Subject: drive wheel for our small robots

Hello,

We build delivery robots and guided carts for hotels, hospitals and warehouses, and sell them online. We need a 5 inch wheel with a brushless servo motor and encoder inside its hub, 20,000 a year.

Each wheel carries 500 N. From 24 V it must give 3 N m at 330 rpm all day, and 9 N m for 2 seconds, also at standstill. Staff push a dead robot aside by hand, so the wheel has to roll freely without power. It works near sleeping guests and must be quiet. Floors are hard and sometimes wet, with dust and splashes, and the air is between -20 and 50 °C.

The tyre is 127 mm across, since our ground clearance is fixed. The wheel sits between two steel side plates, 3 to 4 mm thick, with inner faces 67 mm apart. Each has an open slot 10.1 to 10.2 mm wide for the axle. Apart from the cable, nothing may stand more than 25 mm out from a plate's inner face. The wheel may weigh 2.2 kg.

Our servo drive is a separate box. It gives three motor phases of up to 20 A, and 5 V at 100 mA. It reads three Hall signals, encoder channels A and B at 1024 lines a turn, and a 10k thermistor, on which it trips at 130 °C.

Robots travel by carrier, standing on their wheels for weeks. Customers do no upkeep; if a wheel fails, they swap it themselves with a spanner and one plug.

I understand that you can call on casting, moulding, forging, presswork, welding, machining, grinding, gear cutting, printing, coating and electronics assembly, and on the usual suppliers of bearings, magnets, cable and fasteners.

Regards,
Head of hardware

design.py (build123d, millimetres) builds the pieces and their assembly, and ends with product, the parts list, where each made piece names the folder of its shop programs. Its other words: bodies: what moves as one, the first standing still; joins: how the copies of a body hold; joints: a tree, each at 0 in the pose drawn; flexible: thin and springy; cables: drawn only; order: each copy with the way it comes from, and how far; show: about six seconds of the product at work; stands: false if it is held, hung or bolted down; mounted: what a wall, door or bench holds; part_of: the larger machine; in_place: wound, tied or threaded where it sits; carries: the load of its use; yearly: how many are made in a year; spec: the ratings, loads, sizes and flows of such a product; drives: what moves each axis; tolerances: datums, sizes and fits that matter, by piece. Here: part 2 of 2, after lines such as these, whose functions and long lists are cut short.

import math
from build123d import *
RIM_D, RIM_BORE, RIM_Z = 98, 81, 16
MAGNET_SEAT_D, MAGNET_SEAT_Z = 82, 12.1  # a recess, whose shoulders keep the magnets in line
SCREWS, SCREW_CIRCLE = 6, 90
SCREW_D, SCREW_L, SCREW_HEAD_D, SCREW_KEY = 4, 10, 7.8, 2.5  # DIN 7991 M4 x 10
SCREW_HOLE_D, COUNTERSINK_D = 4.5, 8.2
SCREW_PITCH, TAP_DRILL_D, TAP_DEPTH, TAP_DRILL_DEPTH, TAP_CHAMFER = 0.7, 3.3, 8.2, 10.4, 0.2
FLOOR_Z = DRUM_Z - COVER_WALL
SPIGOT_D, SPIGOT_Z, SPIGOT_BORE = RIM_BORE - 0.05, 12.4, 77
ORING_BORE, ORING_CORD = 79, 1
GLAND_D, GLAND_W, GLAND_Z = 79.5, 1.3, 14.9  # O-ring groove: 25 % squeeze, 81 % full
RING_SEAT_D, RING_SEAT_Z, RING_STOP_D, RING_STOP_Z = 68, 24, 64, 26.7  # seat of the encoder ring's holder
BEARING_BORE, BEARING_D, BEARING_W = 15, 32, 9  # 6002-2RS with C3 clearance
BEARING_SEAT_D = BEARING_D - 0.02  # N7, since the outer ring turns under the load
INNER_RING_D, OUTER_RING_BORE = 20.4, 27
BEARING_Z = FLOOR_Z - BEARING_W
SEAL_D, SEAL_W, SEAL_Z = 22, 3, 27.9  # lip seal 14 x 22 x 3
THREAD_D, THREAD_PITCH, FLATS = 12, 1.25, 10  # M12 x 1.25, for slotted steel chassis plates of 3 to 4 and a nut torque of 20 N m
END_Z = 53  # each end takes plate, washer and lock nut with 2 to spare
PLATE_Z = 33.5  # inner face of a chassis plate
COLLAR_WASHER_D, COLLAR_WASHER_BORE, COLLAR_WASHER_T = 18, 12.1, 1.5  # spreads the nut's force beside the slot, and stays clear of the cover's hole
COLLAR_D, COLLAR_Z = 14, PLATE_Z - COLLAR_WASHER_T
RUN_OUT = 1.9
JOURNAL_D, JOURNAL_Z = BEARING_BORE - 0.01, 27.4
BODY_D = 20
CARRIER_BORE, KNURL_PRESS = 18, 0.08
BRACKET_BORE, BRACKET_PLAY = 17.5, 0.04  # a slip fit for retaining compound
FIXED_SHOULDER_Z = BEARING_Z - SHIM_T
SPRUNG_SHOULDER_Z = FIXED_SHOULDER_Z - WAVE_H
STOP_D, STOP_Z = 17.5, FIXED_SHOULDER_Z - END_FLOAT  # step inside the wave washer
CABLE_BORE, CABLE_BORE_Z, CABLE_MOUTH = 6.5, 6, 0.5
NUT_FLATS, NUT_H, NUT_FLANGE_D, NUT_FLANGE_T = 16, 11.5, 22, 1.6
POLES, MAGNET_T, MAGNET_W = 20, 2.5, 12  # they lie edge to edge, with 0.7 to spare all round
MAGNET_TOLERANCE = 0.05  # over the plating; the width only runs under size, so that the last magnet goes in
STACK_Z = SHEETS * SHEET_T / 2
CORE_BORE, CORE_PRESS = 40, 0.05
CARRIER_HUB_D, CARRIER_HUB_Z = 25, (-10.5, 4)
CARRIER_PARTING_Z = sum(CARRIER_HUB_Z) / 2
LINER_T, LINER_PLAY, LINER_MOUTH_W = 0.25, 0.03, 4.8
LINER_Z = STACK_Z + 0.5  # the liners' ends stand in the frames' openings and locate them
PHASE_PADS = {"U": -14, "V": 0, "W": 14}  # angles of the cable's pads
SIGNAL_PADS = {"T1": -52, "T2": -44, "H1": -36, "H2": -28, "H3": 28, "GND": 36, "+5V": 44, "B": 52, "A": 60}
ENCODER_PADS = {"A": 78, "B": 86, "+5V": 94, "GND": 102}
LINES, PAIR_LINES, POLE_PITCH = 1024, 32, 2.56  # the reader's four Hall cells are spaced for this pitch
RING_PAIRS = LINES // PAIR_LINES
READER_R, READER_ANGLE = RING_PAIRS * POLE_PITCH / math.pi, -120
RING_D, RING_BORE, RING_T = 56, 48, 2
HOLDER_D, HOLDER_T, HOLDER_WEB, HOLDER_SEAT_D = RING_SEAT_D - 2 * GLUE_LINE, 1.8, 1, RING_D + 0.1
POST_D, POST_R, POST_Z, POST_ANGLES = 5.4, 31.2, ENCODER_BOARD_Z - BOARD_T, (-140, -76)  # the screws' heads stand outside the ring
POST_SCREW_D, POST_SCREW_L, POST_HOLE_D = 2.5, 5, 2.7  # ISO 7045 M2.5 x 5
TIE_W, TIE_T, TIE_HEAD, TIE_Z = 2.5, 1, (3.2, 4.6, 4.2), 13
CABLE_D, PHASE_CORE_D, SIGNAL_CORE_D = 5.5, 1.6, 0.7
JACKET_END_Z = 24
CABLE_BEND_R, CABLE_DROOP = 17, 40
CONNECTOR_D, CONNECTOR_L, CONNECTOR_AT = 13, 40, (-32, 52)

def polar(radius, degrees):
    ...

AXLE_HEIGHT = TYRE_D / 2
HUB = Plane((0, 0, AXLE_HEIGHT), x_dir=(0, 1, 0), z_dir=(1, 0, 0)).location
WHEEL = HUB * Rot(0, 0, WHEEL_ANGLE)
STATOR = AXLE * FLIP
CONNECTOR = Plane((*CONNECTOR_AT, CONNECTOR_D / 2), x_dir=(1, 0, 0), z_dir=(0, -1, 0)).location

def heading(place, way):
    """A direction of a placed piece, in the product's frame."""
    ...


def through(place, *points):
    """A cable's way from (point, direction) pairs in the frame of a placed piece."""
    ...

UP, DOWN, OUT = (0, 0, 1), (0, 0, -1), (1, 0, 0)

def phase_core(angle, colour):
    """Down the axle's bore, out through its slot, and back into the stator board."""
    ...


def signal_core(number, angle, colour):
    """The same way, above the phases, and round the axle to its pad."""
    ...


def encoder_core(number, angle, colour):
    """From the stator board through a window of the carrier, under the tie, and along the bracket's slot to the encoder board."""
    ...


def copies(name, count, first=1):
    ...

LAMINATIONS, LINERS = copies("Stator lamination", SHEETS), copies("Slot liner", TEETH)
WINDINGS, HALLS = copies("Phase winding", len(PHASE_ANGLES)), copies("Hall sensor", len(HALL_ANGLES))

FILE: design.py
MAGNETS = [f"{pole} magnet-{k}" for k in range(1, POLES // 2 + 1) for pole in ("North", "South")]
COVER_SCREWS, BOARD_SCREWS = copies("Cover screw with thread lock", 2 * SCREWS), copies("Board screw with thread lock", len(POST_ANGLES))
LABEL_SIDE, CABLE_SIDE = [1, 0, 0], [-1, 0, 0]
BEARING = "BEARING 6002"
MAGNET = f"sintered neodymium arc magnet N42SH, nickel plated, {2 * STACK_Z:g} x {MAGNET_W} x {MAGNET_T}, width +0/-{MAGNET_TOLERANCE}, thickness +/-{MAGNET_TOLERANCE}, radial"
SLOT_WAY = heading(STATOR, OUT)


def magnet_step(k):
    """In along the axis, and then out into the rim's recess against its neighbour."""
    inward = heading(WHEEL, (*polar(-1, k * 360 / POLES), 0))
    return {"put": [MAGNETS[k]], "path": [[2 * MAGNET_T * v for v in inward], [35, 0, 0]]}


def cover_steps(k, inside):
    return [{"put": [f"Drum cover-{k}"]},
            {"put": [f"Lip seal-{k}"], "from": inside, "travel": 25},
            {"put": [f"Bearing outer ring-{k}", f"Bearing inner ring-{k}"], "from": inside, "travel": 20},
            {"put": [f"O-ring-{k}"], "from": inside, "travel": 10}]


product = {
    "name": "Brushless hub servo wheel motor, 5 inch",
    "yearly": 20000,
    "part_of": "mobile robot",
    "stands": False,
    "mounted": ["Axle-1"],
    "pieces": {
        "Axle": {"folder": "axle", "material": "alloy steel 42CrMo4", "finish": "blackened steel", "threads": [
            {"male": True, "d": THREAD_D, "pitch": THREAD_PITCH, "from": [0, 0, side * (PLATE_Z + RUN_OUT)], "to": [0, 0, side * END_Z]} for side in (1, -1)]},
        "Stator carrier": {"folder": "stator_carrier", "material": "aluminium A380", "finish": "aluminium"},
        "Stator lamination": {"folder": "stator_lamination", "material": "electrical steel M400-50A", "finish": "steel"},
        "Winding frame": {"folder": "winding_frame", "material": "PA6-GF30", "finish": "#7f9a2c plastic"},
        "Phase winding": {"folder": "phase_winding", "material": "copper", "finish": "copper", "flexible": True},
        "Stator board": {"folder": "stator_board", "material": "FR4", "finish": "green plastic"},
        "Encoder bracket": {"folder": "encoder_bracket", "material": "aluminium A380", "finish": "aluminium"},
        "Encoder board": {"folder": "encoder_board", "material": "FR4", "finish": "green plastic"},
        "Rotor rim": {"folder": "rotor_rim", "material": "mild steel S235", "finish": "zinc steel"},
        "Tyre": {"folder": "tyre", "material": "rubber NR", "finish": "black rubber"},
        "Drum cover": {"folder": "drum_cover", "material": "aluminium A380", "finish": "black paint"},
        "Ring holder": {"folder": "ring_holder", "material": "mild steel S235", "finish": "zinc steel"},
        "Label": {"folder": "label", "material": "PET", "finish": "#3d4a8f plastic"},
        "North magnet": {"bought": f"{MAGNET}, north inside", "material": "neodymium", "finish": "nickel", "grams": 5.4},
        "South magnet": {"bought": f"{MAGNET}, south inside", "material": "neodymium", "finish": "nickel", "grams": 5.4},
        "Encoder ring": {"bought": f"multipole encoder ring magnet {RING_D} x {RING_BORE} x {RING_T}, bonded neodymium, {2 * RING_PAIRS} poles of {POLE_PITCH} on one face, to 150 C",
                         "material": "neodymium", "finish": "dark grey paint", "grams": 7.8},
        "Hall sensor": {"bought": "Hall latch SS41F, 4.5 to 24 V, open collector, flat TO-92", "material": "epoxy", "finish": "black plastic", "grams": 0.1},
        "Thermistor": {"bought": "NTC thermistor 10k, B 3950, glass bead, to 200 C", "material": "glass", "finish": "black plastic", "grams": 0.05},
        "Motor plug": {"bought": "keyed motor cable plug, 3 poles of 20 A and 9 signal poles, 60 V, with crimp contacts that unlatch", "material": "PVC", "finish": "black plastic", "grams": 14},
        "Cable glue": {"bought": "two-part polyurethane potting adhesive, pourable, to 130 C", "material": "polyurethane rubber", "finish": "black rubber", "grams": 0.3},
        "Wire sleeve": {"bought": "insulating sleeve, glass braid coated with silicone, 8 mm, class H", "material": "silicone", "finish": "white rubber", "grams": 0.1, "flexible": True},
        "Slot liner": {"bought": f"slot insulation DMD {LINER_T}, class F, on a roll {2 * LINER_Z:g} wide", "material": "PET", "finish": "white plastic", "grams": 0.25, "flexible": True},
        "Cable tie": {"bought": "cable tie 2.5 x 160, nylon, 80 N, heat-stabilised", "material": "pa66", "finish": "natural white nylon", "grams": 0.4, "flexible": True},
        "Bearing inner ring": {"bought": BEARING},
        "Bearing outer ring": {"bought": BEARING},
        "Lip seal": {"bought": "rotary shaft seal 14 x 22 x 3, type G, nbr", "material": "rubber NBR", "finish": "black rubber", "grams": 1.5},
        "O-ring": {"bought": f"ORING {ORING_BORE}x{ORING_CORD}", "material": "rubber NBR"},
        "Shim": {"bought": "shim ring 15 x 21 x 0.5, steel, DIN 988", "material": "steel strip, cold rolled", "finish": "steel", "grams": 0.666},
        "Wave washer": {"bought": "wave spring washer for bearing 608, 21.6 x 17.8 x 0.3, 30 N", "material": "spring steel", "finish": "bright steel", "grams": 0.277, "flexible": True},
        "Cover screw with thread lock": {"bought": "countersunk socket screw DIN 7991 M4x10, 10.9, black", "material": "steel", "finish": "blackened steel", "grams": 1.1, "threads": [
            {"male": True, "d": SCREW_D, "pitch": SCREW_PITCH, "from": [0, 0, (SCREW_D - COUNTERSINK_D) / 2], "to": [0, 0, -SCREW_L]}]},
        "Board screw with thread lock": {"bought": f"ISO7045 M{POST_SCREW_D}x{POST_SCREW_L}"},
        "Collar washer": {"bought": f"hardened washer {COLLAR_WASHER_BORE} x {COLLAR_WASHER_D} x {COLLAR_WASHER_T}, steel, 300 HV, zinc plated", "material": "steel", "finish": "zinc steel", "grams": 1.6},
        "Axle washer": {"bought": "plain washer M12, 12.5 x 24 x 2, zinc plated", "material": "steel", "finish": "zinc steel", "grams": 5},
        "Axle nut": {"bought": "flange lock nut M12x1.25, 16 across flats, class 8, zinc plated", "material": "steel", "finish": "zinc steel", "grams": 12, "threads": [
            {"male": False, "d": THREAD_D, "pitch": THREAD_PITCH, "from": [0, 0, 0], "to": [0, 0, NUT_H]}]},
    },
    "bodies": {
        "stator": ["Axle-1"],
        "wheel": ["Rotor rim-1", "Tyre-1", *MAGNETS, *COVER_SCREWS, "Ring holder-1", "Encoder ring-1", "Label-1",
                  *[c for name in ("Drum cover", "O-ring", "Bearing outer ring", "Lip seal") for c in copies(name, 2)]],
    },
    "joins": [
        ["Stator carrier-1", "Axle-1", "press"],
        ["Encoder bracket-1", "Axle-1", "glue"],
        *[[sheet, "Stator carrier-1", "press"] for sheet in LAMINATIONS],
        *[[a, b, "glue"] for a, b in zip(LAMINATIONS, LAMINATIONS[1:])],  # the sheets' bonding varnish is baked
        *[[winding, frame, "glue"] for winding in WINDINGS for frame in copies("Winding frame", 2)],  # the wound stator is set in adhesive
        *[[liner, "Winding frame-1", "glue"] for liner in LINERS],
        *[[part, "Stator board-1", "solder"] for part in (*WINDINGS, *HALLS, "Thermistor-1")],  # the sensors are also potted in their slots with epoxy
        ["Cable tie-1", "Encoder bracket-1", "tie"],
        ["Cable glue-1", "Axle-1", "glue"],
        ["Wire sleeve-1", "Axle-1", "glue"],
        *[[ring, "Axle-1", "glue"] for ring in copies("Collar washer", 2)],  # retaining compound, so that they stay inside the plates when a wheel is swapped
        ["Tyre-1", "Rotor rim-1", "press"],  # it is stretched on warm, keyed by rib and lugs, and squeezed between the covers
        *[[magnet, "Rotor rim-1", "glue"] for magnet in MAGNETS],
        *[[f"{name}-{k}", f"Drum cover-{k}", "press"] for name in ("Bearing outer ring", "Lip seal") for k in (1, 2)],  # the bearings also get retaining compound, for a hot cover
        ["Ring holder-1", "Drum cover-1", "glue"],
        ["Encoder ring-1", "Ring holder-1", "glue"],
        ["Label-1", "Drum cover-1", "glue"],
    ],
    "joints": [{"name": "wheel", "type": "hinge", "on": "stator", "moves": "wheel", "at": [0, 0, AXLE_HEIGHT], "axis": [1, 0, 0]}],
    # 144 turns a phase give 0.3 ohm cold, and 0.48 V s/rad between lines: at 24 V, 480 rpm unloaded; 3 N m at 330 rpm and 5.3 A, and 9 N m at 16.5 A.
    # At 130 C the rated current needs 23 V and loses 36 W in the copper; through about 1.7 K/W the winding settles near 115 C in air of 50 C.
    "drives": [{"joint": "wheel", "by": ["Winding frame-1", "Rotor rim-1"], "rated": 3, "peak": 9, "speed": 330 * 6, "brake": False}],
    "carries": [{"on": ["Tyre-1"], "newtons": 500, "way": [0, 0, 1]}],
    # Rails, all from the vehicle's servo drive through the motor plug:
    #   U, V, W: 24 V bridge, 5.3 A rated and 16.5 A peak, by three 0.75 mm2 cores to the stator board, which joins the three windings in star.
    #   +5V, GND: 5 V, 50 mA, by two cores to the stator board for the Hall sensors, and on by the encoder lead to the encoder board.
    # The drive has to allow the peak current for 2 s and then fall back to the rated one, also at standstill, where one phase carries up to 23 A;
    # whether it allows that is still open. It trips on the thermistor at 130 C.
    # Inputs of the drive: Hall sensors H1 to H3; encoder A and B, by the encoder lead and the stator board; thermistor T1 and T2.
    # H1, H2 and H3 switch where the induced voltages V to W, W to U and U to V pass zero, in both senses of rotation.
    # There is no brake, fan or stop button in the wheel: the vehicle's stop button cuts the drive's 24 V.
    "cables": [
        {"d": CABLE_D, "finish": "black rubber", "through": [
            *through(STATOR, ((0, 0, JACKET_END_Z), UP), ((0, 0, END_Z), UP)),
            *through(HUB * Rot(0, 0, -CABLE_DROOP), ((CABLE_BEND_R, 0, -END_Z - CABLE_BEND_R), OUT)),
            ["stator", [-END_Z, CONNECTOR_AT[1], CONNECTOR_D / 2 + 2 * CABLE_BEND_R], [0.4, 0.9, -0.15]],
            ["stator", [CONNECTOR_AT[0] - CABLE_D, CONNECTOR_AT[1] + CABLE_BEND_R, CONNECTOR_D / 2 + CABLE_BEND_R], [0.25, 0, -0.97]],
            *through(CONNECTOR, ((0, 0, 0), UP))]},
        *[phase_core(angle, colour) for angle, colour in zip(PHASE_PADS.values(), ("yellow", "green", "blue"))],
        *[signal_core(k, angle, colour) for k, (angle, colour) in enumerate(zip(SIGNAL_PADS.values(), ("grey", "brown", "yellow", "green", "blue", "black", "red", "purple", "white")))],
        *[encoder_core(k, angle, colour) for k, (angle, colour) in enumerate(zip(ENCODER_PADS.values(), ("white", "purple", "red", "black")))],
    ],
    "order": [
        {"put": ["Stator carrier-1"]},
        {"group": "core", "steps": [{"put": LAMINATIONS[:1]}, *[{"put": [sheet], "from": CABLE_SIDE, "travel": 5} for sheet in LAMINATIONS[1:]]]},
        {"put": ["@core"], "from": CABLE_SIDE, "travel": 30},
        {"put": LINERS, "from": CABLE_SIDE, "travel": 30},
        {"put": ["Winding frame-1"], "from": CABLE_SIDE, "travel": 20},
        {"put": ["Winding frame-2"], "from": LABEL_SIDE, "travel": 20},
        *[{"put": [winding], "in_place": "wound"} for winding in WINDINGS],
        # The press holds the axle by its flats and the carrier by its keyway, which turns the wire slot toward the phases' pads.
        {"group": "axle", "steps": [{"put": ["Axle-1"]}, {"put": ["Wire sleeve-1"], "from": SLOT_WAY, "travel": 10}]},
        {"put": ["@axle"], "from": CABLE_SIDE, "travel": 75},
        # The encoder board comes with its lead soldered in. That is tied to the loose bracket, and its free ends go ahead through a window of the carrier.
        {"group": "reader", "steps": [
            {"put": ["Encoder bracket-1"]},
            {"put": ["Encoder board-1"], "from": LABEL_SIDE, "travel": 10},
            {"put": BOARD_SCREWS, "from": LABEL_SIDE, "travel": 10},
            {"put": ["Cable tie-1"], "in_place": "tied"}]},
        {"put": ["@reader"], "from": LABEL_SIDE, "travel": 45},
        # Cable and lead are soldered to the board while it hangs on the axle; the pegs then lead it down over the six wire ends as the cable is drawn back.
        {"group": "stator board", "steps": [{"put": ["Stator board-1"]}, {"put": [*HALLS, "Thermistor-1"], "from": LABEL_SIDE, "travel": 10}]},
        {"put": ["@stator board"], "from": CABLE_SIDE, "travel": 50},
        # The glue is injected through the wire slot until it shows at the axle's mouth, and sets before anything is threaded over the cable.
        {"put": ["Cable glue-1"], "in_place": "poured"},
        {"put": ["Shim-1"], "from": LABEL_SIDE, "travel": 40},
        *[{"put": [ring], "from": CABLE_SIDE, "travel": 40} for ring in ("Wave washer-1", "Shim-2")],
        {"group": "cable-side cover", "steps": cover_steps(2, LABEL_SIDE)},
        {"group": "rotor", "steps": [
            {"put": ["Rotor rim-1"]},
            *[magnet_step(k) for k in range(POLES)],
            {"put": ["Tyre-1"], "from": LABEL_SIDE, "travel": 40},
            {"put": ["@cable-side cover"], "from": CABLE_SIDE, "travel": 15},
            {"put": COVER_SCREWS[SCREWS:], "from": CABLE_SIDE, "travel": 25}]},
        # A press with guide posts holds rim and axle in line against the magnets' pull until both covers are on; a sleeve on each thread leads the lip seal.
        {"put": ["@rotor"], "from": CABLE_SIDE, "travel": 75},
        {"group": "encoder-side cover", "steps": [
            *cover_steps(1, CABLE_SIDE),
            {"put": ["Ring holder-1"], "from": CABLE_SIDE, "travel": 20},
            {"put": ["Encoder ring-1"], "from": CABLE_SIDE, "travel": 20}]},
        {"put": ["@encoder-side cover"], "from": LABEL_SIDE, "travel": 45},
        {"put": COVER_SCREWS[:SCREWS], "from": LABEL_SIDE, "travel": 25},
        {"put": ["Label-1"], "from": LABEL_SIDE, "travel": 25},
        {"put": ["Collar washer-1"], "from": LABEL_SIDE, "travel": 25},
        {"put": ["Axle washer-1"], "from": LABEL_SIDE, "travel": 15},
        {"put": ["Axle nut-1"], "from": LABEL_SIDE, "travel": 15},
        {"put": ["Collar washer-2"], "from": CABLE_SIDE, "travel": 25},
        {"put": ["Axle washer-2"], "from": CABLE_SIDE, "travel": 25},
        {"put": ["Axle nut-2"], "from": CABLE_SIDE, "travel": 20},
        {"put": ["Motor plug-1"], "from": CABLE_SIDE, "travel": 40},
    ],
    "show": [
        {"move": {"wheel": 540}, "seconds": 2.5},
        {"move": {"wheel": 450}, "seconds": 1},
        {"move": {"wheel": 480}, "seconds": 0.5},
        {"move": {"wheel": 0}, "seconds": 2},
    ],
    # Rim, both covers and axle each hold their share of the end float to 0.05, and bearings and shims only run under size:
    # the float stays between 0.1 and 0.85, and the wave washer presses with 11 to 37 N. The fits keep the rotor within 0.12 of centre.
    "tolerances": {
        "Rotor rim": {"general": "ISO 2768-mK", "datums": [[0, SCREW_CIRCLE / 2 - SCREW_D / 2, RIM_Z], [0, RIM_BORE / 2, SPIGOT_Z + 1]], "features": [
            {"at": [0, SCREW_CIRCLE / 2 - SCREW_D / 2, -RIM_Z], "place": 0.05},
            *[{"at": [0, RIM_BORE / 2, side * (SPIGOT_Z + 1)], "size": "H7", "position": 0.02, "ra": 1.6} for side in (1, -1)],
            {"at": [0, MAGNET_SEAT_D / 2, 0], "size": "H8", "position": 0.03}]},
        "Drum cover": {"general": "ISO 2768-mK", "datums": [[0, SCREW_CIRCLE / 2, RIM_Z], [0, SPIGOT_D / 2, SPIGOT_Z + 1]], "features": [
            {"at": [0, SPIGOT_D / 2, SPIGOT_Z + 1], "size": "js7"},
            {"at": [0, GLAND_D / 2, GLAND_Z], "size": "h9", "ra": 1.6},
            {"at": [0, 0, BEARING_Z + BEARING_W / 2], "d": BEARING_SEAT_D, "size": "JS7", "position": 0.03, "ra": 0.8},  # the same band as 32 N7
            {"at": [0, (OUTER_RING_BORE + BEARING_D) / 4, FLOOR_Z], "place": 0.05},
            {"at": [0, SEAL_D / 2, SEAL_Z + SEAL_W / 2], "size": "H8", "position": 0.05, "ra": 1.6},
            {"at": [0, RING_SEAT_D / 2, RING_STOP_Z - 1], "size": "H8", "position": 0.03},
            {"at": [0, RING_SEAT_D / 2 - 0.5, RING_STOP_Z], "place": 0.05}]},
        "Axle": {"general": "ISO 2768-mK", "datums": [[0, JOURNAL_D / 2 + 0.5, FIXED_SHOULDER_Z], [0, JOURNAL_D / 2, BEARING_Z + BEARING_W / 2]], "features": [
            *[{"at": [0, JOURNAL_D / 2, side * (BEARING_Z + BEARING_W / 2)], "size": [-0.007, 0.004], "position": 0.01, "ra": 0.8} for side in (1, -1)],  # 15 g6
            *[{"at": [0, COLLAR_D / 2, side * (SEAL_Z + SEAL_W / 2)], "size": "h8", "position": 0.03, "ra": 0.4} for side in (1, -1)],
            {"at": [0, JOURNAL_D / 2 + 0.5, -STOP_Z], "place": 0.05},
            {"at": [0, BODY_D / 2 - 0.5, -SPRUNG_SHOULDER_Z], "place": 0.05},
            {"at": [0, BODY_D / 2 - 0.5, -CARRIER_HUB_Z[1]], "place": 0.05},
            {"at": [0, 0, -JACKET_END_Z], "d": CABLE_BORE, "size": "H12", "ra": 6.3},
            {"at": [0, (CARRIER_BORE + KNURL_PRESS) / 2, -sum(CARRIER_HUB_Z) / 2], "size": "js8", "position": 0.03, "ra": 6.3},
            {"at": [0, (BRACKET_BORE - BRACKET_PLAY) / 2, TIE_Z], "size": "js8"}]},
        "Stator carrier": {"general": "ISO 2768-mK", "datums": [[0, CARRIER_BORE / 2 + 2, CARRIER_HUB_Z[1]], [0, CARRIER_BORE / 2, CARRIER_PARTING_Z]], "features": [
            {"at": [0, (CORE_BORE + CORE_PRESS) / 2, 0], "size": "js7", "position": 0.03},
            {"at": [0, 0, CARRIER_PARTING_Z], "d": CARRIER_BORE, "size": "H7"},
            {"at": [0, CARRIER_BORE / 2 + 2, CARRIER_HUB_Z[0]], "place": 0.12}]},
        "Encoder bracket": {"general": "ISO 2768-mK", "datums": [[0, BRACKET_BORE / 2 + 2, -CARRIER_HUB_Z[0]], [0, BRACKET_BORE / 2, TIE_Z]], "features": [
            {"at": [0, 0, TIE_Z], "d": BRACKET_BORE, "size": "H8"},
            *[{"at": [*polar(POST_R + POST_D / 3, a), POST_Z], "place": 0.12} for a in POST_ANGLES]]},
        "Ring holder": {"general": "ISO 2768-mK", "datums": [[0, RING_STOP_D / 2, RING_STOP_Z], [0, HOLDER_D / 2, RING_STOP_Z - HOLDER_WEB]], "features": [
            {"at": [0, HOLDER_D / 2, RING_STOP_Z - HOLDER_WEB], "size": "js8"},
            {"at": [0, HOLDER_SEAT_D / 2, RING_STOP_Z - HOLDER_WEB - 0.2], "size": "H8", "position": 0.03},
            {"at": [0, READER_R, RING_STOP_Z - HOLDER_WEB], "place": 0.1}]},
    },
    "spec": {
        "grams": 1900,
        "volts": 24,
        "watts": 150,  # drawn at the rated torque, which gives 104 at the tyre
        "rpm": 330,
        "celsius": [-20, 50],
        "loads": [{"joint": "wheel", "newton_metres": 9}],
    },
}
